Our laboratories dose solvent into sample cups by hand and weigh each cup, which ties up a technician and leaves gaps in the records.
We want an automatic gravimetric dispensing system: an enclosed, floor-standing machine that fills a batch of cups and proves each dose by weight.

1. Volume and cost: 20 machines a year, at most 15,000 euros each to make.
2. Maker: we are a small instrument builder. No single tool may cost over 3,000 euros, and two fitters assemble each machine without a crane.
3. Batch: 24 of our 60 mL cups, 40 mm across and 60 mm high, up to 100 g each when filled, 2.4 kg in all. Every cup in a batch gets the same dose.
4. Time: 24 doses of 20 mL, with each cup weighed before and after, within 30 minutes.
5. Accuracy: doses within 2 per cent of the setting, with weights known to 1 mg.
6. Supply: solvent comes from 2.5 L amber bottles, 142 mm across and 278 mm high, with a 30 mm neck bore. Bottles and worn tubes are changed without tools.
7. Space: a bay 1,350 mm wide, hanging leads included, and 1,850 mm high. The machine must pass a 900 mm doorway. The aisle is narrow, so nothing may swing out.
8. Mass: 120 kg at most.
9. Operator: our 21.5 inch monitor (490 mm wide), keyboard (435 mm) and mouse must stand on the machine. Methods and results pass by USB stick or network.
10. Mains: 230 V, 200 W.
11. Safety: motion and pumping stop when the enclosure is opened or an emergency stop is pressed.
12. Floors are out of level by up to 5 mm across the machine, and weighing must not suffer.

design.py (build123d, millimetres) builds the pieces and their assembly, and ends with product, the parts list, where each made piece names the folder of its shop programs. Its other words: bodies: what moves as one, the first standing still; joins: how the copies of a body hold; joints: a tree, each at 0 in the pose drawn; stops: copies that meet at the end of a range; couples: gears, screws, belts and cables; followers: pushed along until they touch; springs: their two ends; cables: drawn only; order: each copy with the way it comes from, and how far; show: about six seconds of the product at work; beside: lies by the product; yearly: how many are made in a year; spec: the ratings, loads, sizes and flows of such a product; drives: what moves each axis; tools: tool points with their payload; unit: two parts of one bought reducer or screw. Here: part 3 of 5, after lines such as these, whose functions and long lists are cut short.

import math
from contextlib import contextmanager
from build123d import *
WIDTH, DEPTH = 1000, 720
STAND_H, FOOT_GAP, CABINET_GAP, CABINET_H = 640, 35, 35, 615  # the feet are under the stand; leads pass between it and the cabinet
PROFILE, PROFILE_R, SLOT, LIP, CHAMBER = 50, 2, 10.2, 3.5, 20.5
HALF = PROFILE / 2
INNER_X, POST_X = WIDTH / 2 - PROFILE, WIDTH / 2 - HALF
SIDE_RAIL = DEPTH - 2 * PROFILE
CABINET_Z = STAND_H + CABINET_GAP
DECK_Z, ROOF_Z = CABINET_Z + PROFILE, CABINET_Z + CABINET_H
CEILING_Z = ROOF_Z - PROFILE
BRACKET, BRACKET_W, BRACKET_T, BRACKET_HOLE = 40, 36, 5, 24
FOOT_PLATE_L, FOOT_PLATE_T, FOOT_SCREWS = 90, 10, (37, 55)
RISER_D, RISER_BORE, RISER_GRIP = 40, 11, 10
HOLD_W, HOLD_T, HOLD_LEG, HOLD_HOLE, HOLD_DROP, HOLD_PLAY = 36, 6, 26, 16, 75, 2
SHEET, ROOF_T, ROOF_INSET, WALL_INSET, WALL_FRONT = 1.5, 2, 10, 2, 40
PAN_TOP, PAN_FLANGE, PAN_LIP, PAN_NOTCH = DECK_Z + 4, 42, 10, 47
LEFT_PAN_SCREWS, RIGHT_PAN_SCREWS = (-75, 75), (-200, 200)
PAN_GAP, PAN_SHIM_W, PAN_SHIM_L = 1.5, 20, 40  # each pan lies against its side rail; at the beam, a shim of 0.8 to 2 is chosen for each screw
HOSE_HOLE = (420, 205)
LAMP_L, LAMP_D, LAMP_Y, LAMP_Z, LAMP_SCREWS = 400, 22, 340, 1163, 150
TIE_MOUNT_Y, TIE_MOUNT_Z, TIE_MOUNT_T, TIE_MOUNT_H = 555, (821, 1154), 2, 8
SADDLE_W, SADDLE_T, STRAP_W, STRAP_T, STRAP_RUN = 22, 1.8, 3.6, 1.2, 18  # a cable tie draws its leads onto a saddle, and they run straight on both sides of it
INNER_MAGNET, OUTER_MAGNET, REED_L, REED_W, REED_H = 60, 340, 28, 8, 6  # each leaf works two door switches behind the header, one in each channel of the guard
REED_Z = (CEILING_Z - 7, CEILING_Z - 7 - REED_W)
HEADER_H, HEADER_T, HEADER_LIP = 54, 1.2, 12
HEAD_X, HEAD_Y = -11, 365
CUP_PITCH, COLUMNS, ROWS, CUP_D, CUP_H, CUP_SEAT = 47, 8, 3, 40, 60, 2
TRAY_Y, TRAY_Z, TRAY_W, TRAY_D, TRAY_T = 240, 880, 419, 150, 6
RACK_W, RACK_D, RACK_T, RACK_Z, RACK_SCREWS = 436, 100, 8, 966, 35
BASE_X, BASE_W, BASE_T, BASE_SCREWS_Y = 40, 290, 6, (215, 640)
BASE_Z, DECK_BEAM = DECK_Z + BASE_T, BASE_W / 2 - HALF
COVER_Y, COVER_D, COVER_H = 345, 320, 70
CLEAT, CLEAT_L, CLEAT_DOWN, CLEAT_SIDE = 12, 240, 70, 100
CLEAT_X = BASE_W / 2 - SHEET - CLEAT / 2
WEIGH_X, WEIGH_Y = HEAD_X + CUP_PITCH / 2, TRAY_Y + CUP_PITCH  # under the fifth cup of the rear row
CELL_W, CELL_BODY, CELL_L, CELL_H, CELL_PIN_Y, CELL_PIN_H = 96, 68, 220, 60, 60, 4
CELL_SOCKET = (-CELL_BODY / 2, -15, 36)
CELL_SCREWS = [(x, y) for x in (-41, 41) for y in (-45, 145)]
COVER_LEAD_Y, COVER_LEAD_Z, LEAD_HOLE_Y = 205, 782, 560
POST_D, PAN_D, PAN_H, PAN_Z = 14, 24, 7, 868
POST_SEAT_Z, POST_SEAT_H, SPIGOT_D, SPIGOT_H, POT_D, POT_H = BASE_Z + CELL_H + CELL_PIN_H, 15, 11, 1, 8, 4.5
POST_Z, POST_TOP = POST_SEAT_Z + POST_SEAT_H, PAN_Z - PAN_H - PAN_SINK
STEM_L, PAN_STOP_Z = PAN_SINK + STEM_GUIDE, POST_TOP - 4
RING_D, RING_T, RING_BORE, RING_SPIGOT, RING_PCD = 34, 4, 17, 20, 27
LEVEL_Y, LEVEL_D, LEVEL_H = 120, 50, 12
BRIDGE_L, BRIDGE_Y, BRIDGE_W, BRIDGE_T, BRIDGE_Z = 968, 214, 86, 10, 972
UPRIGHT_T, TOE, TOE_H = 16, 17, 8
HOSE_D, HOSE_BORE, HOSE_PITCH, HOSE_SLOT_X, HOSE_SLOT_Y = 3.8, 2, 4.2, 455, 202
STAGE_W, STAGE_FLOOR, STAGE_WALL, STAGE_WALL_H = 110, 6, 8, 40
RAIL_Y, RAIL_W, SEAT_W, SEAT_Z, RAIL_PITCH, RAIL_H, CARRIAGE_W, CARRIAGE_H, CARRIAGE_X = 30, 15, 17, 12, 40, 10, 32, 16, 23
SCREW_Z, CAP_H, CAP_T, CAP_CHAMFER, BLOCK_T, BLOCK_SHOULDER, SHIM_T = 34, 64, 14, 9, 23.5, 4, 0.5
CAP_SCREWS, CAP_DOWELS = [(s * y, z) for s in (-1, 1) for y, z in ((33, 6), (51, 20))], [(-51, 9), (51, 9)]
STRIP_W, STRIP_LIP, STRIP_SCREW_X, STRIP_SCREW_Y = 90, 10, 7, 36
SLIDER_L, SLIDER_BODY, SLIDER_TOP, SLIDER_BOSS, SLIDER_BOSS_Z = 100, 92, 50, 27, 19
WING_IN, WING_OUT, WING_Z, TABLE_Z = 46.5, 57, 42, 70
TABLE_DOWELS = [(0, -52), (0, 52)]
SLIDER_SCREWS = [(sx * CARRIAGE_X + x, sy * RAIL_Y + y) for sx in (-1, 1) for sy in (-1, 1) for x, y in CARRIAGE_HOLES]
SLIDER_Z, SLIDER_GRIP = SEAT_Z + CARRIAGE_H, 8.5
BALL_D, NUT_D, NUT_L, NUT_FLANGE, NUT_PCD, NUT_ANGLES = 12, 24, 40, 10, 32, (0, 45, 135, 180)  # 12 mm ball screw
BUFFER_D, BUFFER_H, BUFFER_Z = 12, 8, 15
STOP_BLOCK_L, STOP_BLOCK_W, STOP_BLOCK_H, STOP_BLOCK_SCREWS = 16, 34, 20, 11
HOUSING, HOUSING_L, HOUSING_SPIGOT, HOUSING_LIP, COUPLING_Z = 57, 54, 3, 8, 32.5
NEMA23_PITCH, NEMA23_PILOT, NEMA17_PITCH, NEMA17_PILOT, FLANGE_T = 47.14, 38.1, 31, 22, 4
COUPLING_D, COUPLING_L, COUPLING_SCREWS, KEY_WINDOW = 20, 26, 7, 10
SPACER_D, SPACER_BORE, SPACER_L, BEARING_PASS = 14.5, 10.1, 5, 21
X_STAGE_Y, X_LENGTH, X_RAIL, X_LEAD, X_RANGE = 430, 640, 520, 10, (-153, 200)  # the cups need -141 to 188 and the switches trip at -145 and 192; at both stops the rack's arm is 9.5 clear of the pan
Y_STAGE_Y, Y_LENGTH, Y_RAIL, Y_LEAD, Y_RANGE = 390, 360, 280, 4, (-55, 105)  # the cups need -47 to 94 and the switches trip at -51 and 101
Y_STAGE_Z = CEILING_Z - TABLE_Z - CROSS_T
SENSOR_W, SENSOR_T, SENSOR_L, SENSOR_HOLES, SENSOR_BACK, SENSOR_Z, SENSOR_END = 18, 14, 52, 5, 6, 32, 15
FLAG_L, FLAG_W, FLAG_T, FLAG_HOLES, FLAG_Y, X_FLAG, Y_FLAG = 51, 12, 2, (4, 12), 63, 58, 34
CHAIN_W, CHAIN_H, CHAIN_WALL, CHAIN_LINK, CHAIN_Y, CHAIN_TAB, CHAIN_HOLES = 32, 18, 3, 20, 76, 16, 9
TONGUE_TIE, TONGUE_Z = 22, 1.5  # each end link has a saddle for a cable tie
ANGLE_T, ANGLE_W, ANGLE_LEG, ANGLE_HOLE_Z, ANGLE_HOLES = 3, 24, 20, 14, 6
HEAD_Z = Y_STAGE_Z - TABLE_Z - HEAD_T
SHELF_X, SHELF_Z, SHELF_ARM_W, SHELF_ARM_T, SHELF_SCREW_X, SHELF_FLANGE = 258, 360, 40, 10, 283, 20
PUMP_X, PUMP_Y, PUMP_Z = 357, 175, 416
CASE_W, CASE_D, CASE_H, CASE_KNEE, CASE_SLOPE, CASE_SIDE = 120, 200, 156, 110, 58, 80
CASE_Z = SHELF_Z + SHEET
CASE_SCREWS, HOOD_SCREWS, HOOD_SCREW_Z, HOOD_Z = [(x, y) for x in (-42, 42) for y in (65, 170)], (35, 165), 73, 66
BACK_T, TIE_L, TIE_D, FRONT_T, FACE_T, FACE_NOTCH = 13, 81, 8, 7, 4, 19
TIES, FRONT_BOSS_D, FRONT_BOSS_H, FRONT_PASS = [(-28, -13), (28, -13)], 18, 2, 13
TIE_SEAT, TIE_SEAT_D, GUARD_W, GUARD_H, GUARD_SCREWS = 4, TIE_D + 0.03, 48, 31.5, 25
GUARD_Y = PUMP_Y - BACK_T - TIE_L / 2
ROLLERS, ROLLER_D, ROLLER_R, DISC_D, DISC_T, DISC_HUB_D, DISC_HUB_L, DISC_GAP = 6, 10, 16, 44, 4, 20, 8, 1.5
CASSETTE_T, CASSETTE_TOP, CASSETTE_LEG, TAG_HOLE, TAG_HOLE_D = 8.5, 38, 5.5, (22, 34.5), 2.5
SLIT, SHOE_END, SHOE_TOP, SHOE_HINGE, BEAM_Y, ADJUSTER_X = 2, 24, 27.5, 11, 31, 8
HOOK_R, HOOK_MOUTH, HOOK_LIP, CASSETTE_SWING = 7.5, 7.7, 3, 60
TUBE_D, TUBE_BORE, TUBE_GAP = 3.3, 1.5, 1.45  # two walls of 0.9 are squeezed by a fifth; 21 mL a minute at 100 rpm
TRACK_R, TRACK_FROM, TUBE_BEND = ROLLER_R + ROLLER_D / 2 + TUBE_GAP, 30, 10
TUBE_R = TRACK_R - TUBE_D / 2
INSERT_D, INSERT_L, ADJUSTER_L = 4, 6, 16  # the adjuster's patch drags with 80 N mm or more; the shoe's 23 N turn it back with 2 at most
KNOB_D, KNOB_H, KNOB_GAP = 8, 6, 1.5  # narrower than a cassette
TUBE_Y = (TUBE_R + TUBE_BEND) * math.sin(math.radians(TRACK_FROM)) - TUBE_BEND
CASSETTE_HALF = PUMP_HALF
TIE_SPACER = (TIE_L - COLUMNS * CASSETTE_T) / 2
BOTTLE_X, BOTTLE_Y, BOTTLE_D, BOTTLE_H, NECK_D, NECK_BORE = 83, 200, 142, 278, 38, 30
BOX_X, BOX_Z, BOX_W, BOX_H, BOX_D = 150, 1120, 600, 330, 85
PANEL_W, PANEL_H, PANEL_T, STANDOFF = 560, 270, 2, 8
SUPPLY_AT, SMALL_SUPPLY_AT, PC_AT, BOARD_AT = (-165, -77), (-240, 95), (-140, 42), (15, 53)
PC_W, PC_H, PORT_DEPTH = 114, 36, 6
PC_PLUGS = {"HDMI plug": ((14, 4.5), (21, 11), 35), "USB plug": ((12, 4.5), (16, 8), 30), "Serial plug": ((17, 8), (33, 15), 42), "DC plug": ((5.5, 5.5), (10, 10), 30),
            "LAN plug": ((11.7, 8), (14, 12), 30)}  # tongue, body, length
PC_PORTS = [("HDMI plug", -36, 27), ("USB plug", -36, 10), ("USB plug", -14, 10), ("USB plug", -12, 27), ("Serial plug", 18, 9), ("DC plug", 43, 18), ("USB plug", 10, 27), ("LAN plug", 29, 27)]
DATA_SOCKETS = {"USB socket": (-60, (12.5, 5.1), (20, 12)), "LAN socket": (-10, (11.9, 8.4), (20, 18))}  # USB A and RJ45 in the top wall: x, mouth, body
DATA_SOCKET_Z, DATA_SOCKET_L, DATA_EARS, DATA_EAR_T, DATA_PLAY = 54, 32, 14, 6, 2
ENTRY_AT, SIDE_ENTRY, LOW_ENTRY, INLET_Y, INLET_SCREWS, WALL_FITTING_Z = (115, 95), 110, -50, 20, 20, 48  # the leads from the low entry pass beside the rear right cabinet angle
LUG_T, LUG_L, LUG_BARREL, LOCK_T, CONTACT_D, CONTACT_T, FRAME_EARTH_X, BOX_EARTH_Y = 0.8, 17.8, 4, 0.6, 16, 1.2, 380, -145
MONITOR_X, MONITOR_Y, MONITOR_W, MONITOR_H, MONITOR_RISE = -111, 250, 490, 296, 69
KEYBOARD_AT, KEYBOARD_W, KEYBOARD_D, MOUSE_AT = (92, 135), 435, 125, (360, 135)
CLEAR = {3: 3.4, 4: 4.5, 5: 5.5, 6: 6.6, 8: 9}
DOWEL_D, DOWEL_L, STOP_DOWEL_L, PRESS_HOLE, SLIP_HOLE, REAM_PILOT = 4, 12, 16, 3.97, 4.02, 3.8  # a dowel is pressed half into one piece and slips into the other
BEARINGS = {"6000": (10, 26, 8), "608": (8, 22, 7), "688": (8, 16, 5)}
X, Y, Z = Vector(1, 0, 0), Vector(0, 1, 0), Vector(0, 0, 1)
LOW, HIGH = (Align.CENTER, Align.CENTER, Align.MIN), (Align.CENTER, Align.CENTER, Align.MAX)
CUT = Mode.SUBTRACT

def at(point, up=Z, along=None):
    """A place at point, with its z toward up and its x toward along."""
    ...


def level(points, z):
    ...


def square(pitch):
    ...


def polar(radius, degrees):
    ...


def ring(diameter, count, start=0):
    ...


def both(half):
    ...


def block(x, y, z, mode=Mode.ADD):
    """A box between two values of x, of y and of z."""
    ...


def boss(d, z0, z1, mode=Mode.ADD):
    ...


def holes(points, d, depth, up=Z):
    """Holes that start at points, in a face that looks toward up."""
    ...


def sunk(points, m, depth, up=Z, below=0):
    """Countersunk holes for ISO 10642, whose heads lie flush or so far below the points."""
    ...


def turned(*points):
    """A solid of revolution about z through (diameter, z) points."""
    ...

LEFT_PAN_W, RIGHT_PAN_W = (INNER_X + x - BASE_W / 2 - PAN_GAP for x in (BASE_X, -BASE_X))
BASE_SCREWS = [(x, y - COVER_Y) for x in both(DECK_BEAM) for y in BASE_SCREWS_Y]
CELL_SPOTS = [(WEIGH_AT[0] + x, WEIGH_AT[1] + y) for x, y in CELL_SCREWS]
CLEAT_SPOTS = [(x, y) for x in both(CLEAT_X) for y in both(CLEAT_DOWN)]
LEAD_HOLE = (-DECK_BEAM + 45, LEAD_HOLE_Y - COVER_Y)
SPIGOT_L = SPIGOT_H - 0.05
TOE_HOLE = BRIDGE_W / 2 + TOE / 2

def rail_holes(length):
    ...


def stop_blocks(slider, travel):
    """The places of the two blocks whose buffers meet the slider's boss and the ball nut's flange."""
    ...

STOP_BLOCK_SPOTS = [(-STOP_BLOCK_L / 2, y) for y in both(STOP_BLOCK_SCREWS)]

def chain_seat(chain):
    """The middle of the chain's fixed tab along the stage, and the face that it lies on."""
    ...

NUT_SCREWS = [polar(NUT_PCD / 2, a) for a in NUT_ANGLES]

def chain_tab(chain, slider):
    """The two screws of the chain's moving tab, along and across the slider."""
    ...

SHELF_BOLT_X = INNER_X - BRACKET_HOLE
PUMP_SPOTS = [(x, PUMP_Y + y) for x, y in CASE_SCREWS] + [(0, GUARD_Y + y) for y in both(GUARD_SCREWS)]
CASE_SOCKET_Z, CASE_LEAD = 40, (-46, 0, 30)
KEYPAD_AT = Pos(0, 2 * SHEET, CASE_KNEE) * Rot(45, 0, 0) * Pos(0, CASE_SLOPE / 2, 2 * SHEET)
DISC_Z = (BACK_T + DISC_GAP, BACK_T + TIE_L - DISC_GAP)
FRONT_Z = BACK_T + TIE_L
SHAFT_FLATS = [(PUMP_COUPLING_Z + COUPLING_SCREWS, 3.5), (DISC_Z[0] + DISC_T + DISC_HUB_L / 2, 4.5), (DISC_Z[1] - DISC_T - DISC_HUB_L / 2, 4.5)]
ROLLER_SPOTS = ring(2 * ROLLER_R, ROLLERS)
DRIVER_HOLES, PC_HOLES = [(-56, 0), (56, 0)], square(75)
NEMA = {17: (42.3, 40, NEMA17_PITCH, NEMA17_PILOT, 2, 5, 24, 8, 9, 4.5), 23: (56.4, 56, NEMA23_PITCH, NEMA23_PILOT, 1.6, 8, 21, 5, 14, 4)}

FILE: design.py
def make_panel_socket():
    """The panel's back lies on z = 0."""
    with BuildPart() as socket:
        turned((0, -8), (11, -8), (11, -2), (15, -2), (15, 0), (12, 0), (12, 10), (9.6, 10), (9.6, 2), (0, 2))
    return socket.part


def make_cable_plug():
    with BuildPart() as plug:
        turned((0, 2.5), (9.4, 2.5), (9.4, 10), (12, 10), (12, 5.5), (15, 5.5), (15, 13), (12.5, 13), (12.5, 26), (9, 30), (9, 34), (0, 34))
    return plug.part


def make_stop_body():
    with BuildPart() as body:
        turned((0, -20), (20, -20), (20, -13), (22, -13), (22, 0), (29.5, 0), (29.5, 9), (27, 11), (0, 11))
    return body.part


def make_stop_head():
    with BuildPart() as head:
        turned((0, 11), (20, 11), (20, 20), (40, 24), (40, 34), (34, 38), (0, 39))
    return head.part


def make_stop_contacts():
    with BuildPart() as contacts:
        block(both(19), both(10), (-47, -20))
        block(both(19), both(0.2), (-47, -26), CUT)
        holes([(x, y, -47) for x in both(13) for y in both(5)], 5.5, 3, -Z)
    return contacts.part


def make_lamp_base():
    with BuildPart() as base:
        block(both(LAMP_L / 2), both(LAMP_D / 2), (0, 10))
        holes([(x, 0, 0) for x in both(LAMP_SCREWS)], 4, 8, -Z)
    return base.part


def make_lamp_diffuser():
    with BuildPart() as diffuser:
        with BuildSketch(Plane.YZ):
            with Locations((0, 10)):
                Circle(LAMP_D / 2)
                Rectangle(LAMP_D, LAMP_D, align=HIGH[1:], mode=CUT)
        extrude(amount=LAMP_L / 2, both=True)
    return diffuser.part


# Supplies, drivers and PC


def make_supply(length, width, height, terminals, spots, m):
    """Screw terminals at +x, tapped holes in the base."""
    with BuildPart() as supply:
        block((-length / 2, length / 2 - 17), both(width / 2), (0, height))
        block((length / 2 - 17, length / 2), both(width / 2), (0, height - 13))
        with Locations((length / 2 - 8.5, 0, height - 13)), GridLocations(1, 9.5, 1, terminals):
            Cylinder(3.3, 2.5, align=LOW)
        with Locations((-8.5, 0, height)), GridLocations(12, 1, int(length - 30) // 12, 1):
            Box(4, width - 20, 2, mode=CUT)
        holes(level(spots, 0), m, 4.5, -Z)
    return supply.part


def make_stepper_driver():
    """Signal terminals at -x, supply and motor terminals at +x."""
    with BuildPart() as driver:
        block(both(59), both(37.5), (0, 4))
        block(both(51), (-37.5, 25), (4, 34))
        for x in ((-45, -10), (5, 45)):
            block(x, (25, 37.5), (4, 28))
        with Locations((0, -8, 34)), GridLocations(8, 1, 11, 1):
            Box(3, 44, 2, mode=CUT)
        holes(level(DRIVER_HOLES, 4), CLEAR[4], 4)
    return driver.part


def make_pc():
    with BuildPart() as pc:
        Box(PC_W, PC_W, PC_H, align=LOW)
        fillet(pc.edges().filter_by(Axis.Z), 8)
        holes(level(PC_HOLES, 0), 4, 6, -Z)
        for plug, x, z in PC_PORTS:
            extrude(at((x, PC_W / 2, z), Y) * plug_section(*PC_PLUGS[plug][0]), -PORT_DEPTH - 1, mode=CUT)
    return pc.part


def plug_section(width, height):
    with BuildSketch() as section:
        if width == height:
            Circle(width / 2)
        else:
            RectangleRounded(width, height, height / 5)
    return section.sketch


def make_pc_plug(name):
    """The tongue lies below z = 0."""
    tongue, body, length = PC_PLUGS[name]
    with BuildPart() as plug:
        extrude(plug_section(*body), length)
        extrude(plug_section(*tongue), -PORT_DEPTH)
    return plug.part


def make_data_socket(name):
    """The moulded end of an extension lead. Its face lies on z = 0, with a nut in each ear."""
    _, mouth, body = DATA_SOCKETS[name]
    with BuildPart() as socket:
        extrude(plug_section(*body), -DATA_SOCKET_L)
        with BuildSketch():
            SlotCenterToCenter(2 * DATA_EARS, 10)
        extrude(amount=-DATA_EAR_T)
        block(both(mouth[0] / 2), both(mouth[1] / 2), (-12, 0), CUT)
        holes([(x, 0, 0) for x in both(DATA_EARS)], 3, DATA_EAR_T)
    return socket.part


def make_mains_inlet():
    with BuildPart() as inlet:
        with BuildSketch():
            RectangleRounded(31, 51.5, 2)
            SlotOverall(50, 12)
        extrude(amount=3)
        with BuildSketch():
            RectangleRounded(27.2, 47.2, 2)
        extrude(amount=-24)
        block(both(12), (-21.5, -5.5), (-14, 3), CUT)
        with Locations((-7, -15.5, -14), (0, -11.5, -14), (7, -15.5, -14)):
            Box(2, 4, 14, align=LOW)
        block(both(10), (8, 20), (3, 6.5))
        with Locations((-7, 14, -24), (7, 14, -24), (0, -11.5, -24)):
            Box(0.8, 4.8, 8, align=HIGH)
        sunk([(x, 0, 3) for x in both(INLET_SCREWS)], 3, 3)
    return inlet.part

# Balance, liquids and what stands on the roof


def make_weigh_module():
    """The load pin stands over the origin; a GX12 socket stands in the left side."""
    with BuildPart() as module:
        y = (-CELL_PIN_Y, CELL_L - CELL_PIN_Y)
        block(both(CELL_BODY / 2), y, (6, CELL_H))
        fillet(module.edges().filter_by(Axis.Y).group_by(Axis.Z)[-1], 5)
        block(both(CELL_W / 2), y, (0, 6))
        boss(10, CELL_H, CELL_H + CELL_PIN_H)
        boss(4, CELL_H, CELL_H + CELL_PIN_H + 8)
        with Locations(at(CELL_SOCKET, -X)):
            add(make_panel_socket())
        holes(level(CELL_SCREWS, 6), CLEAR[4], 6)
    return module.part


def make_level_case():
    with BuildPart() as case:
        turned((0, 0), (LEVEL_D, 0), (LEVEL_D, LEVEL_H - 1), (LEVEL_D - 2, LEVEL_H), (LEVEL_D - 10, LEVEL_H), (LEVEL_D - 10, 4), (0, 4))
    return case.part


def make_level_vial():
    with BuildPart() as vial:
        boss(LEVEL_D - 10, 4, LEVEL_H)
        boss(12, LEVEL_H - 0.2, LEVEL_H, CUT)
        boss(11, 4, LEVEL_H)
    return vial.part


def make_cup():
    with BuildPart() as cup:
        d, h = CUP_D, CUP_H
        turned((0, 0), (d - 2, 0), (d, 1), (d, h - 9), (d - 4, h - 6), (d - 4, h), (d - 6, h), (d - 6, h - 6.5), (d - 2, h - 9.5), (d - 2, 1.5), (0, 1.5))
    return cup.part


def make_pump_tube():
    end = Vector(CASSETTE_HALF, TUBE_Y)
    turn, foot = Vector(*polar(TUBE_R, TRACK_FROM)), Vector(polar(TUBE_R + TUBE_BEND, TRACK_FROM)[0], TUBE_Y)
    other = lambda p: Vector(-p.X, p.Y)
    with BuildPart() as tube:
        with BuildLine():
            Line(other(end), other(foot))
            TangentArc(other(foot), other(turn), tangent=X)
            ThreePointArc(other(turn), (0, TUBE_R), turn)
            TangentArc(foot, turn, tangent=-X)
            Line(foot, end)
        with BuildSketch(Plane(other(end), Y, X)):
            Circle(TUBE_D / 2)
            Circle(TUBE_BORE / 2, mode=CUT)
        sweep()
    return tube.part


def make_tube_connector():
    """Its collar bears on the cassette; the lower barb is in the pump tube, the upper takes the hose."""
    with BuildPart() as connector:
        tube, hose = [(TUBE_BORE + more, z) for more, z in ((-0.1, -5), (0.6, -2.5), (0.1, -2.5), (0.1, 0))], [(HOSE_BORE + more, z) for more, z in ((0.1, 3), (0.1, 5.5), (0.6, 5.5), (-0.2, 8))]
        turned((1, -5), *tube, (8, 0), (8, 3), *hose, (1, 8))
    return connector.part


def make_bottle():
    with BuildPart() as bottle:
        for wall, mode in ((0, Mode.ADD), ((NECK_D - NECK_BORE) / 2, CUT)):
            r, neck, shoulder = BOTTLE_D / 2 - wall, NECK_D / 2 - wall, 172
            with BuildSketch(Plane.XZ):
                with BuildLine():
                    FilletPolyline((0, wall), (r, wall), (r, shoulder), radius=16 - wall)
                    dome = JernArc((r, shoulder), (0, 1), r - 6, 72)
                    Polyline(dome @ 1, (neck, 240 - wall), (neck, BOTTLE_H), (0, BOTTLE_H), (0, wall))
                make_face()
            revolve(axis=Axis.Z, mode=mode)
    return bottle.part


MONITOR_BEZEL, MONITOR_CHIN, SCREEN_ROOM = 4, 22, 1.2


def make_monitor():
    """The screen's face lies on y = 0."""
    with BuildPart() as monitor:
        top = MONITOR_RISE + MONITOR_H
        block(both(MONITOR_W / 2), (0, 14), (MONITOR_RISE, top))
        fillet(monitor.edges().filter_by(Axis.Y), 3)
        with BuildSketch(Plane.XZ.offset(-14)), Locations((0, MONITOR_RISE + 110)):
            RectangleRounded(MONITOR_W - 50, 200, 12)
        with BuildSketch(Plane.XZ.offset(-40)), Locations((0, MONITOR_RISE + 105)):
            RectangleRounded(MONITOR_W - 150, 150, 12)
        loft()
        block(both(22), (38, 58), (10, MONITOR_RISE + 90))
        with BuildSketch(), Locations((0, 45)):
            RectangleRounded(220, 170, 20)
        extrude(amount=10)
        block(both(MONITOR_W / 2 - MONITOR_BEZEL + SCREEN_ROOM), (0, 1), (MONITOR_RISE + MONITOR_CHIN - SCREEN_ROOM, top - MONITOR_BEZEL + SCREEN_ROOM), CUT)
        with Locations((185, 6, MONITOR_RISE)), GridLocations(17, 1, 5, 1):
            Box(9, 6, 2, align=HIGH)
    return monitor.part


def make_screen():
    with BuildPart() as screen:
        block(both(MONITOR_W / 2 - MONITOR_BEZEL), (0, 1), (MONITOR_RISE + MONITOR_CHIN, MONITOR_RISE + MONITOR_H - MONITOR_BEZEL))
    return screen.part


def make_keyboard():
    with BuildPart() as keyboard:
        Box(KEYBOARD_W, KEYBOARD_D, 12, align=LOW)
        fillet(keyboard.edges().filter_by(Axis.Z), 6)
        for x, columns in ((-68, 15), (108, 3), (176, 4)):
            with Locations((x, 0, 12)), GridLocations(18.5, 18.5, columns, 6):
                Box(15.5, 15.5, 4, align=LOW)
    return keyboard.part


def make_mouse():
    with BuildPart() as mouse:
        for z, width, length, back in ((0, 62, 106, 0), (10, 66, 110, 0), (22, 58, 94, -3), (32, 38, 60, -8), (36, 14, 24, -11)):
            with BuildSketch(Plane.XY.offset(z)), Locations((0, back)):
                Ellipse(width / 2, length / 2)
        loft()
        with Locations((0, 26, 21)):
            Cylinder(11, 6, rotation=(0, 90, 0))
    return mouse.part


# Where each copy stands, on which body, and the order in which it is fitted.
# Set screws, and all screws on the stages, the head, the rack and the pump head, go in with medium thread locker; the cassettes' have a locking patch instead, which holds again after each trim.

PLACES, BODIES, JOINS, STEPS, CABLES, SCREWS = {}, {"frame": []}, [], [[]], [], {}
WORLD = Location()


def numbers(vector):
    return [round(v, 3) + 0 for v in Vector(vector)]


def spot(frame, *point):
    return (frame * Pos(*point)).position


def way_of(frame, direction):
    return spot(frame, *Vector(direction)) - frame.position


def copy(piece, place, body="frame"):
    PLACES.setdefault(piece, []).append(place)
    name = f"{piece}-{len(PLACES[piece])}"
    if body != "frame":
        BODIES.setdefault(body, []).append(name)
    return name


def step(names, way, travel, **words):
    STEPS[-1].append({"put": list(names), "from": numbers(way), "travel": travel, **words})
    return names


def put(piece, places, way=None, travel=60, body="frame"):
    """Fits copies from one side; without a way, each comes along its own z."""
    sides, names = {}, []
    for place in places if isinstance(places, list) else [places]:
        names.append(copy(piece, place, body))
        sides.setdefault(tuple(numbers(way_of(place, Z) if way is None else way)), []).append(names[-1])
    for side, group in sides.items():
        step(group, side, travel)
    return names


@contextmanager
def bench(name, way, travel):
    """What is fitted inside is built aside, and then brought in as one."""
    STEPS.append([])
    yield
    steps = STEPS.pop()
    STEPS[-1].append({"group": name, "steps": steps})
    step(["@" + name], way, travel)


def join(kind, names, other):
    JOINS.extend([name, other, kind] for name in names)


def screws(standard, m, length, frame, points, up=Z, body="frame", clear=4):
    return screws_at(standard, m, length, [frame * at(p, up) for p in points], body, clear)


def screws_at(standard, m, length, places, body="frame", clear=4):
    piece = {"ISO4762": "Cap screw", "ISO7380": "Button screw", "ISO10642": "Countersunk screw", "ISO4026": "Set screw"}[standard] + f" M{m}x{length}"
    SCREWS[piece] = standard, m, length
    return put(piece, places, travel=length + clear, body=body)


def slot_nuts(m, seats):
    """A seat lies on a profile's face with its x along the slot. Each nut drops in and turns a quarter."""
    for seat in seats:
        place, out = seat * Pos(0, 0, -LIP), way_of(seat, Z)
        step([copy(f"Hammer nut M{m}", place)], out, 22, turn={"at": numbers(place.position), "axis": numbers(out), "angle": 90})


def slot_screws(standard, m, length, seats, grip, clear=4):
    screws_at(standard, m, length, [seat * Pos(0, 0, grip) for seat in seats], clear=clear)


def brackets(corners, through=False):
    """A corner is its point and the ways of the two legs. With through, a longer bolt follows in the first leg."""
    for point, a, b in corners:
        place = at(point, b, a)
        seats = [place * Pos(BRACKET_HOLE, 0, 0), place * at((0, 0, BRACKET_HOLE), X, Z)][through:]
        slot_nuts(8, seats)
        put("Corner bracket", place, (a + b).normalized(), 40)
        slot_screws("ISO4762", 8, 16, seats, BRACKET_T, BRACKET)


SIDES, ENDS = (-1, 1), ((HALF, Y), (DEPTH - HALF, -Y))


def flat_frame(z, beams=()):
    """Two long rails, with the side rails and beams between them."""
    put("Long rail", at((-WIDTH / 2, HALF, z), X), -Y)
    put("Side rail", [at((x, PROFILE, z), Y) for x in (*both(POST_X), *beams)], Y)
    put("Long rail", at((-WIDTH / 2, DEPTH - HALF, z), X), Y)
    middle = sum(beams) / 2
    faces = [(s * INNER_X, -s) for s in SIDES] + [(x - s * HALF, -s) for x in beams for s in [math.copysign(1, x - middle)]]
    brackets([((x, y + inward.Y * HALF, z), X * s, inward) for x, s in faces for y, inward in ENDS])


def side_corners(z, up):
    return [((s * POST_X, y + inward.Y * HALF, z), inward, up) for s in SIDES for y, inward in ENDS]


def face_corners(z, up):
    return [((s * INNER_X, y, z), X * -s, up) for y, _ in ENDS for s in SIDES]


def posts(piece, z):
    put(piece, [Pos(s * POST_X, y, z) for s in SIDES for y, _ in ENDS])
    brackets(side_corners(z, Z))


def bearing(number, place, way, fixed, turning):
    rings = [copy(f"Bearing {number} outer ring", place, fixed), copy(f"Bearing {number} inner ring", place, turning)]
    return step(rings, way, 60)


def dowels(frame, points, into, up=Z, body="frame"):
    """Pressed half into the face that looks toward up, in the piece that was placed last under that name."""
    names = put("Dowel", [frame * at(p, up) * Pos(0, 0, -DOWEL_L / 2) for p in points], travel=DOWEL_L, body=body)
    join("press", names, f"{into}-{len(PLACES[into])}")


def grommet(piece, place, panel):
    join("snap", put(piece, place, travel=15), panel)


def gland(place):
    put("Cable gland", place, travel=15)
    put("Gland nut", place * at((0, 0, -SHEET), -Z), travel=15)


def clinch(m, places, sheet):
    join("press", put(f"Clinch nut M{m}", places, travel=6), sheet)


def frame_earth(z):
    """A lug on the inner face of a rear rail; the contact washer spans the slot and bites through the anodising of both lips."""
    seat = at((FRAME_EARTH_X, DEPTH - PROFILE, z), -Y, -X)
    slot_nuts(5, [seat])
    put("Contact washer", seat, travel=10)
    put("Earth lug", seat * Pos(0, 0, CONTACT_T), travel=10)
    slot_screws("ISO7380", 5, 12, [seat], CONTACT_T + LUG_T)


def earth_stud(place, t, sheet, *turns):
    """Pressed in from behind the sheet. Each lug is given by its angle; it takes one wire, and has a washer and a nut of its own."""
    join("press", put("Earth stud", place, way_of(place, -Z), 24), sheet)
    seat = place * Pos(0, 0, t)
    for turn in turns:
        for piece, height in (("Lock washer", LOCK_T), ("Earth lug", LUG_T), ("Nut M5", 4.7)):
            put(piece, seat * Rot(0, 0, turn), travel=20)
            seat = seat * Pos(0, 0, height)


def socket(place, panel_t, body="frame"):
    names = put("Panel socket", place, way_of(place, -Z), 14, body)
    put("Socket nut", place * Pos(0, 0, panel_t), travel=14, body=body)
    put("Cable plug", place, travel=14, body=body)
    return names


def tie_mounts(seats, body="frame", turn=0):
    """In the frame's slots, or on tapped holes of a body that moves. Gives each saddle's top, with x along the leads, its body and its name."""
    if body == "frame":
        slot_nuts(5, seats)
    places = [seat * Rot(0, 0, turn) for seat in seats]
    names = put("Tie mount", places, travel=10, body=body)
    screws_at("ISO7380", 5, 12 if body == "frame" else 8, [place * Pos(0, 0, TIE_MOUNT_T) for place in places], body, TIE_MOUNT_H)
    return [(place * Pos(0, 0, TIE_MOUNT_H), body, name) for place, name in zip(places, names)]


def motor_drive(name, housing, size, fixed, turning, lead_side=1):
    """Housing and motor on a shaft that already carries its coupling. Gives the place of the motor's plug."""
    back = way_of(housing, Z)
    put("Motor housing", housing, back, 50, fixed)
    rise = HOUSING_L + (FLANGE_T if size == 17 else 0)
    case = housing * at((0, 0, rise), -Z, Y * lead_side)
    with bench(f"{name} motor", back, 26):
        step([copy(f"Stepper {size} caps", case, fixed), copy(f"Stepper {size} stator", case, fixed), copy(f"Stepper {size} shaft", housing * at((0, 0, rise), -Z, -X), turning)], back, 30)
        if size == 17:
            put("Motor flange", housing * Pos(0, 0, HOUSING_L), -back, 30, fixed)
            screws("ISO10642", 3, 8, housing, level(square(NEMA17_PITCH), HOUSING_L), -Z, fixed)
    screws("ISO4762", 5, 70, housing, level(square(NEMA23_PITCH), rise + (5 if size == 23 else 0)), body=fixed, clear=NEMA[size][1] - 3)
    length = 6 if size == 23 else 8
    screws("ISO4026", 4, length, housing, [(0, NEMA[size][5] / 2 - 0.5 + length, COUPLING_Z + COUPLING_SCREWS)], Y, turning, HOUSING / 2)
    return motor_plug(case, size)


def motor_plug(case, size):
    return case * at((0, -NEMA[size][0] / 2 - 4, NEMA[size][8] / 2 - NEMA[size][1]), -Y)


def coupling(housing, size, turning):
    put(f"Coupling 8 to {NEMA[size][5]}", housing * Pos(0, 0, COUPLING_Z), travel=20, body=turning)
    screws("ISO4026", 4, 6, housing, [(0, 9.5, COUPLING_Z - COUPLING_SCREWS)], Y, turning)


def limit_switch(place, body):
    put("Limit switch", place, body=body, travel=20)
    screws("ISO4762", 3, 18, place, [(x, 0, SENSOR_T) for x in both(SENSOR_HOLES)], body=body)


def angle_bracket(piece, place, body):
    put(piece, place, way_of(place, Y), 20, body)
    screws("ISO4762", 3, 8, place, [(x, ANGLE_T, ANGLE_HOLE_Z) for x in both(ANGLE_HOLES)], Y, body)


def flag(place, body, piece="Switch flag"):
    put(piece, place, body=body, travel=10)
    screws("ISO7380", 3, 8, place, [(x, 0, FLAG_T) for x in FLAG_HOLES], body=body)


def stage(name, frame, length, rail, slider, travel, size, fixed, moving):
    along, out, turning = way_of(frame, X), way_of(frame, Z), f"{name.lower()} screw"
    put(f"{name} base", frame, body=fixed)
    for s in SIDES:
        dowels(frame, [(s * length / 2, y, z) for y, z in CAP_DOWELS], f"{name} base", X * s, fixed)
    put(f"{name} rail", [frame * Pos(0, y, SEAT_Z) for y in both(RAIL_Y)], body=fixed)
    screws("ISO4762", 3, 12, frame, [(x, y, SEAT_Z + RAIL_H - 4.5) for x in rail_holes(rail) for y in both(RAIL_Y)], body=fixed)
    for s in SIDES:
        put(f"{name} carriage", [frame * Pos(slider + s * CARRIAGE_X, y, SEAT_Z) for y in both(RAIL_Y)], along * s, length / 2 + 60, moving)
    for place in stop_blocks(slider, travel):
        put("Stop block", frame * place, body=fixed)
        screws("ISO4762", 5, 25, frame * place, level(STOP_BLOCK_SPOTS, STOP_BLOCK_H), body=fixed, clear=20)
        put("Buffer", frame * place * at((0, 0, BUFFER_Z), X), travel=12, body=fixed)
    table = frame * Pos(slider, 0, 0)
    screw, nut = (frame * at((x, 0, SCREW_Z), -X, -Y) for x in (length / 2 + BLOCK_SHOULDER, slider + SLIDER_L / 2))
    with bench(f"{name} slider", out, 80):
        put("Slider", table, body=moving)
        dowels(table, level(TABLE_DOWELS, TABLE_Z), "Slider", body=moving)
        step([copy(f"{name} ball screw", screw, turning), copy(f"{name} ball nut", nut, moving)], along, length / 2 + 80)
        screws("ISO4762", 4, 18, nut, level(NUT_SCREWS, -NUT_FLANGE), -Z, moving)
        # The 608 is pressed on by its inner ring while the screw's drive end is bare: a tube anvil backs the screw's shoulder, and the slider steadies its middle
        outer, inner = bearing("608", screw * Pos(0, 0, length + BLOCK_SHOULDER), -along, fixed, turning)
        join("press", [inner], f"{name} ball screw-1")
    screws("ISO4762", 3, 12, table, level(SLIDER_SCREWS, SLIDER_Z + SLIDER_GRIP), body=moving)
    end = frame * at((length / 2, 0, 0), X, Y)
    put("Bearing block", end, travel=70, body=fixed)
    screws("ISO4762", 4, 35, end, level(CAP_SCREWS, BLOCK_T), body=fixed)
    width = BEARINGS["6000"][2]
    for k in (1, 2):
        bearing("6000", screw * Pos(0, 0, -k * width), along, fixed, turning)
    put("Bearing spacer", screw * Pos(0, 0, -2 * width - SPACER_L), along, 40, turning)
    for k in (1, 2):  # the second nut locks the first
        put("Lock nut M10x1", screw * Pos(0, 0, -2 * width - SPACER_L - 5 * k), along, 40, turning)
    put("Shim", screw * Pos(0, 0, -2 * width - SHIM_T), along, 40, fixed)
    housing = end * Pos(0, SCREW_Z, BLOCK_T)
    coupling(housing, size, turning)
    plug = motor_drive(name, housing, size, fixed, turning)
    end = frame * at((-length / 2, 0, 0), -X, -Y)
    put("End cap", end, travel=30, body=fixed)
    screws("ISO4762", 4, 25, end, level(CAP_SCREWS, CAP_T), body=fixed)
    for s in SIDES:
        limit_switch(frame * at((s * (length / 2 - SENSOR_END), STAGE_W / 2, SENSOR_Z), Y, -X), fixed)
    return plug


def close_stage(name, frame, length, body):
    put(f"{name} cover", frame * Pos(0, 0, CAP_H), travel=30, body=body)
    screws("ISO7380", 3, 8, frame, [(x, y, CAP_H + SHEET) for x in both(length / 2 + STRIP_SCREW_X) for y in both(STRIP_SCREW_Y)], body=body)


def drag_chain(frame, chain, slider, fixed, moving):
    """Gives the place of its bend, and the saddles at its fixed and its moving end."""
    (middle, seat), saddles = chain_seat(chain), []
    angle_bracket("Chain bracket", frame * at((middle, -STAGE_W / 2, seat), Z, -X), fixed)
    place = frame * at((chain["bend"], -CHAIN_Y, TABLE_Z), -Z, X * math.copysign(1, middle - chain["bend"]))
    for end, rise, body, turn in (("fixed", 2 * chain["radius"], fixed, 180), ("moving", 0, moving, 0)):
        link = place * Pos(abs(chain[end] - chain["bend"]), 0, rise)
        name = put("Chain end", link, way_of(place, -X), 60, body)[0]
        saddles.append((link * Pos(TONGUE_TIE, 0, TONGUE_Z + SADDLE_T) * Rot(0, 0, turn), body, name))
    screws("ISO7380", 3, 6, frame, [(middle, y - CHAIN_Y, seat - CHAIN_WALL) for y in both(CHAIN_HOLES)], -Z, fixed)
    screws("ISO7380", 3, 8, frame, [(slider + x, -y, TABLE_Z - CHAIN_WALL) for x, y in chain_tab(chain, slider)], -Z, moving)
    return place, saddles


X_STAGE, Y_STAGE = at((HEAD_X, X_STAGE_Y, CEILING_Z), -Z, X), at((HEAD_X, Y_STAGE_Y, Y_STAGE_Z), -Z, Y)
CROSS, HEAD, RACK = Pos(HEAD_X, X_STAGE_Y, Y_STAGE_Z), Pos(HEAD_X, HEAD_Y, HEAD_Z), Pos(HEAD_X, HEAD_Y, RACK_Z)
BASE, BRIDGE, TRAY = Pos(BASE_X, COVER_Y, DECK_Z), Pos(0, BRIDGE_Y, BRIDGE_Z), Pos(HEAD_X, TRAY_Y, TRAY_Z)
PUMP, CASE = at((PUMP_X, PUMP_Y, PUMP_Z), -Y, X), Pos(PUMP_X, PUMP_Y, CASE_Z)
BOX = at((BOX_X, DEPTH + SHEET, BOX_Z), Y, -X)
PANEL = BOX * Pos(0, 0, STANDOFF)
BOARD = PANEL * Pos(*BOARD_AT, STANDOFF)
XC, YC, ZC = "x carriage", "y carriage", "rack"

# Stand on its feet, and shelf
with bench("stand floor", Z, 60):
    flat_frame(FOOT_GAP + HALF)
    for s in SIDES:
        for y, inward in ENDS:
            plate = at((s * POST_X, y, FOOT_GAP - FOOT_PLATE_T), Z, X * inward.Y)
            seats = [plate * at((0, along, FOOT_PLATE_T), -Z, Y) for along in FOOT_SCREWS]
            slot_nuts(6, seats)
            put("Foot plate", plate, -Z)
            slot_screws("ISO4762", 6, 20, seats, FOOT_PLATE_T)
            with bench(f"foot {len(PLACES['Foot plate'])}", -Z, 30):
                put("Levelling foot", Pos(s * POST_X, y, 0))
                put("Thin nut M10", plate * Pos(0, 0, -5), travel=30)
posts("Stand post", FOOT_GAP + PROFILE)
brackets(face_corners(FOOT_GAP + PROFILE, Z))
brackets([((INNER_X, y, SHELF_Z - SHELF_ARM_T), -X, -Z) for y, _ in ENDS], through=True)
put("Shelf arm", [Pos(INNER_X, y, SHELF_Z - SHELF_ARM_T) for y, _ in ENDS])
put("Shelf", Pos(PUMP_X, DEPTH / 2, SHELF_Z))
screws("ISO4762", 8, 25, WORLD, [(SHELF_BOLT_X, y, SHELF_Z - SHELF_ARM_T - BRACKET_T) for y, _ in ENDS], -Z, clear=BRACKET)
put("Nut M8", [Pos(SHELF_BOLT_X, y, CASE_Z) for y, _ in ENDS], travel=15)
screws("ISO4762", 5, 10, WORLD, [(SHELF_SCREW_X, y, CASE_Z) for y, _ in ENDS])


def roller_bearings(z, inward):
    """Six in one disc, with their flanges toward the rollers. Gives the inner rings."""
    places = [PUMP * at((x, y, z), inward) for x, y in ROLLER_SPOTS]
    return [step([copy("Roller bearing outer ring", place, "rotor"), copy("Roller bearing inner ring", place, f"roller {k + 1}")], -Y, 20)[1] for k, place in enumerate(places)]


# Pump
PUMP_HOUSING = PUMP * at((0, 0, -SHEET), -Z, -X)
CASSETTES = [PUMP * Pos(0, 0, BACK_T + TIE_SPACER + (k + 0.5) * CASSETTE_T) for k in range(COLUMNS)]
put("Pump guard", Pos(PUMP_X, GUARD_Y, CASE_Z))
screws("ISO7380", 4, 8, WORLD, [(PUMP_X + x, y, CASE_Z + SHEET) for x, y in PUMP_SPOTS[len(CASE_SCREWS) :]], clear=GUARD_H)
put("Nut M4", [at((PUMP_X + x, y, SHELF_Z), -Z) for x, y in PUMP_SPOTS[len(CASE_SCREWS) :]], travel=10)
with bench("pump", Z, 60):
    put("Pump chassis", CASE)
    for s in SIDES:
        nuts = [copy("Clinch nut M3", CASE * at((s * (CASE_W / 2 - 2 * SHEET), y, HOOD_SCREW_Z), X * -s)) for y in HOOD_SCREWS]
        STEPS[-1].append({"put": nuts, "path": [[-6 * s, 0, 0], [0, 0, 25], [40 * s, 0, 0]]})
        join("press", nuts, "Pump chassis-1")
    with bench("pump head", -Y, 60):
        put("Pump back plate", PUMP)
        join("glue", bearing("6000", PUMP * Pos(0, 0, HOUSING_SPIGOT - SHEET), Y, "frame", "rotor")[1:], "Pump shaft-1")  # medium-strength retaining compound, which a puller frees
        put("Tie rod", [PUMP * Pos(x, y, BACK_T - TIE_SEAT) for x, y in TIES], -Y)
        screws("ISO10642", 4, 16, PUMP, level(TIES, 0), -Z)
        put("Cassette spacer", [PUMP * Pos(x, y, BACK_T) for x, y in TIES], travel=90)
        with bench("rotor", -Y, 140):
            put("Pump shaft", PUMP, body="rotor")
            put("Rotor disc", PUMP * Pos(0, 0, DISC_Z[0]), Y, 70, "rotor")
            rear = roller_bearings(DISC_Z[0] + DISC_T, Z)
            rollers = step([copy("Roller", PUMP * Pos(x, y, sum(DISC_Z) / 2), f"roller {k + 1}") for k, (x, y) in enumerate(ROLLER_SPOTS)], -Y, 90)
            for roller, *races in zip(rollers, rear, roller_bearings(DISC_Z[1] - DISC_T, -Z)):
                join("glue", races, roller)
            put("Rotor disc", PUMP * at((0, 0, DISC_Z[1]), -Z, -X), -Y, 30, "rotor")
            screws("ISO4026", 4, 5, PUMP, [(0, flat + 5, z) for z, flat in SHAFT_FLATS[1:]], Y, "rotor")
            put("Bearing spacer", PUMP * Pos(0, 0, DISC_Z[0] - SPACER_L), Y, 60, "rotor")
        put("Cassette spacer", [PUMP * Pos(x, y, FRONT_Z - TIE_SPACER + 0.1) for x, y in TIES], travel=20)
        join("glue", bearing("688", PUMP * Pos(0, 0, FRONT_Z), -Y, "frame", "rotor")[1:], "Pump shaft-1")
        put("Pump front plate", PUMP * Pos(0, 0, FRONT_Z))
        put("Pump face", PUMP * Pos(0, 0, FRONT_Z + FRONT_T))
        screws("ISO4762", 4, 16, PUMP, level(TIES, FRONT_Z + FRONT_T + FACE_T))
        coupling(PUMP_HOUSING, 23, "rotor")
    PUMP_PLUG = motor_drive("pump", PUMP_HOUSING, 23, "frame", "rotor", -1)
    grommet("Strain relief", CASE * at(CASE_LEAD, -Y), "Pump chassis-1")
    KEYPAD_SOCKET = CASE * at((0, CASE_D - SHEET, CASE_SOCKET_Z), Y)
    socket(KEYPAD_SOCKET, SHEET)
    KEYPAD = CASE * KEYPAD_AT
    join("glue", put("Pump keypad", KEYPAD, travel=10), "Pump chassis-1")
screws("ISO7380", 4, 8, CASE, level(CASE_SCREWS, SHEET))
put("Nut M4", [CASE * at((x, y, -SHEET), -Z) for x, y in CASE_SCREWS], travel=10)
put("Pump hood", CASE, Y, 210)
for s in SIDES:
    screws("ISO7380", 3, 6, CASE, [(s * CASE_W / 2, y, HOOD_SCREW_Z) for y in HOOD_SCREWS], X * s)
for k, middle in enumerate(CASSETTES):
    with bench(f"channel {k + 1}", Z, 60):
        cassette = put("Cassette", middle * Pos(0, 0, 0.05 - CASSETTE_T / 2))
        join("press", put("Adjuster insert", middle * at((ADJUSTER_X, CASSETTE_TOP, 0), Y), travel=10), cassette[0])  # set by heat
        adjuster = screws("ISO4026", 3, ADJUSTER_L, middle, [(ADJUSTER_X, SHOE_TOP + ADJUSTER_L, 0)], Y)
        join("glue", put("Trim knob", middle * at((ADJUSTER_X, CASSETTE_TOP + KNOB_GAP, 0), Y), travel=15), adjuster[0])
        with bench(f"tube {k + 1}", -Y, 15):
            tube = put("Pump tube", middle)[0]
            join("press", put("Tube connector", [middle * at((s * CASSETTE_HALF, TUBE_Y, 0), X * s) for s in SIDES], travel=10), tube)
    off, lift = polar(-TIE_D, CASSETTE_SWING)
    STEPS[-1][-1] = {"put": [f"@channel {k + 1}"], "turn": {"at": numbers(spot(middle, *TIES[0])), "axis": numbers(-Y), "angle": CASSETTE_SWING}, "path": [numbers((off, 0, lift)), [-30, 0, 0], [0, 0, 90]]}
    for rod in (1, 2):
        join("snap", cassette, f"Tie rod-{rod}")
with bench("stand top", Z, 60):
    flat_frame(STAND_H - HALF)
    frame_earth(STAND_H - HALF)
brackets(side_corners(STAND_H - PROFILE, -Z))
brackets([c for c in face_corners(STAND_H - PROFILE, -Z) if c[0][:2] != (INNER_X, HALF)])
step([copy("Bottle", Pos(BOTTLE_X, BOTTLE_Y, 0)), copy("Pouring ring", Pos(BOTTLE_X, BOTTLE_Y, BOTTLE_H - 24))], Z, 60)
join("rests", put("Stopper", Pos(BOTTLE_X, BOTTLE_Y, BOTTLE_H)), "Bottle-1")

# Cabinet floor, on spacers over the stand's posts
seats = [at((s * POST_X, y, STAND_H), Z, X) for s in SIDES for y, _ in ENDS]
slot_nuts(6, seats)
put("Cabinet spacer", seats)
slot_screws("ISO4762", 6, 20, seats, RISER_GRIP, CABINET_GAP)
with bench("cabinet floor", Z, 60):
    flat_frame(CABINET_Z + HALF, [BASE_X + x for x in both(DECK_BEAM)])
    frame_earth(CABINET_Z + HALF)
    for piece, s, width, y, along in [("Left deck pan", -1, LEFT_PAN_W, DEPTH / 2 + y, LEFT_PAN_SCREWS) for y in both(SIDE_RAIL / 4)] + [("Right deck pan", 1, RIGHT_PAN_W, DEPTH / 2, RIGHT_PAN_SCREWS)]:
        on_rail = [at((s * INNER_X, y + dy, CABINET_Z + HALF), X * -s, Y * -s) for dy in along]
        on_beam = [at((BASE_X + s * BASE_W / 2, y + dy, CABINET_Z + HALF), X * s, Y * s) for dy in along]
        slot_nuts(5, on_rail + on_beam)
        put(piece, at((s * (INNER_X - width / 2), y, PAN_TOP), -Z), Z)
        slot_screws("ISO7380", 5, 12, on_rail, SHEET)
        put("Deck shim", on_beam, -Z, PAN_SHIM_L + 10)
        slot_screws("ISO7380", 5, 12, on_beam, PAN_GAP + SHEET)
    grommet("Grommet", Pos(*HOSE_HOLE, PAN_TOP), "Right deck pan-1")
    seats = [BASE * at((x, y, 0), Z, Y) for x, y in BASE_SCREWS]
    slot_nuts(6, seats)
    put("Base plate", BASE)
    slot_screws("ISO10642", 6, 16, seats, BASE_T)
    grommet("Plate grommet", BASE * Pos(*LEAD_HOLE, BASE_T), "Base plate-1")
for x in both(DECK_BEAM):  # both screws of each angle are reached from inside the stand
    for y, inward in ENDS:
        place = at((BASE_X + x, y + inward.Y * HALF, CABINET_Z), -Z, inward)
        seats = [place * Pos(HOLD_HOLE, 0, 0), place * at((0, 0, CABINET_GAP + HALF), X, Y)]
        slot_nuts(6, seats)
        put("Cabinet angle", place, (inward - Z).normalized(), 40)
        slot_screws("ISO4762", 6, 16, seats, HOLD_T)

# Balance
put("Weigh module", Pos(WEIGH_X, WEIGH_Y, BASE_Z))
screws("ISO4762", 4, 12, BASE, level(CELL_SPOTS, BASE_T + 6))
CELL_PLUG = Pos(WEIGH_X, WEIGH_Y, BASE_Z) * at(CELL_SOCKET, -X)
put("Cable plug", CELL_PLUG, travel=14)
put("Cover cleat", [BASE * at((x, 0, BASE_T), Z, Y) for x in both(CLEAT_X)])
screws("ISO4762", 4, 16, BASE, level(CLEAT_SPOTS, BASE_T + CLEAT))
with bench("balance cover", Z, 90):
    put("Balance cover", BASE * at((0, 0, BASE_T + COVER_H), -Z))
    ring_place = Pos(WEIGH_X, WEIGH_Y, BASE_Z + COVER_H)
    put("Draught ring", ring_place)
    screws("ISO7380", 3, 5, ring_place, level(ring(RING_PCD, 3), -SHEET), -Z)
    grommet("Cover grommet", at((BASE_X - BASE_W / 2, COVER_LEAD_Y, COVER_LEAD_Z), -X), "Balance cover-1")
for s in SIDES:
    screws("ISO7380", 4, 8, BASE, [(s * BASE_W / 2, y, BASE_T + CLEAT / 2) for y in both(CLEAT_SIDE)], X * s)
WEIGH, PAN_SPRING_Z = Pos(WEIGH_X, WEIGH_Y, 0), POST_TOP - STEM_L
put("Post seat", WEIGH * Pos(0, 0, POST_SEAT_Z))

with bench("weighing post", Z, 20):
    put("Weighing post", WEIGH * Pos(0, 0, POST_Z))
    join("glue", put("Post magnet", WEIGH * Pos(0, 0, POST_Z - SPIGOT_L), -Z, 10), "Weighing post-1")
    put("Pan spring", WEIGH * Pos(0, 0, PAN_SPRING_Z))
    put("Weighing pan", WEIGH * Pos(0, 0, PAN_Z - PAN_H), body="pan")
    screws("ISO4026", 3, 3, WEIGH, [(0, POST_D / 2, PAN_STOP_Z)], Y)
join("magnet", ["Post magnet-1"], "Post seat-1")
step([copy(piece, Pos(BASE_X, LEVEL_Y, BASE_Z)) for piece in ("Level case", "Level vial")], Z, 30)
join("glue", ["Level case-1"], "Base plate-1")

# Posts and bridge uprights
posts("Cabinet post", DECK_Z)
brackets(face_corners(DECK_Z, Z)[2:])
seats = [at((x, BRIDGE_Y + y, DECK_Z), Z, Y) for x in both(POST_X) for y in both(TOE_HOLE)]
slot_nuts(5, seats)
put("Bridge upright", [at((x, BRIDGE_Y, DECK_Z), X, Y) for x in both(POST_X)], Z)
slot_screws("ISO4762", 5, 20, seats, TOE_H)
tie_mounts([at((x, TIE_MOUNT_Y, DECK_Z), Z, Y) for x in both(POST_X)] + [at((x, DEPTH - PROFILE, TIE_MOUNT_Z[0]), -Y, Z) for x in both(POST_X)])
ON_POSTS = tie_mounts([at((s * POST_X, DEPTH - PROFILE, TIE_MOUNT_Z[1]), -Y, Z * s) for s in SIDES], turn=-90)

# Top frame, with the robot hung under it
REEDS = [[at((x, PROFILE + HEADER_T, z), Y) for x in (OUTER_MAGNET, INNER_MAGNET, -INNER_MAGNET, -OUTER_MAGNET)] for z in REED_Z]
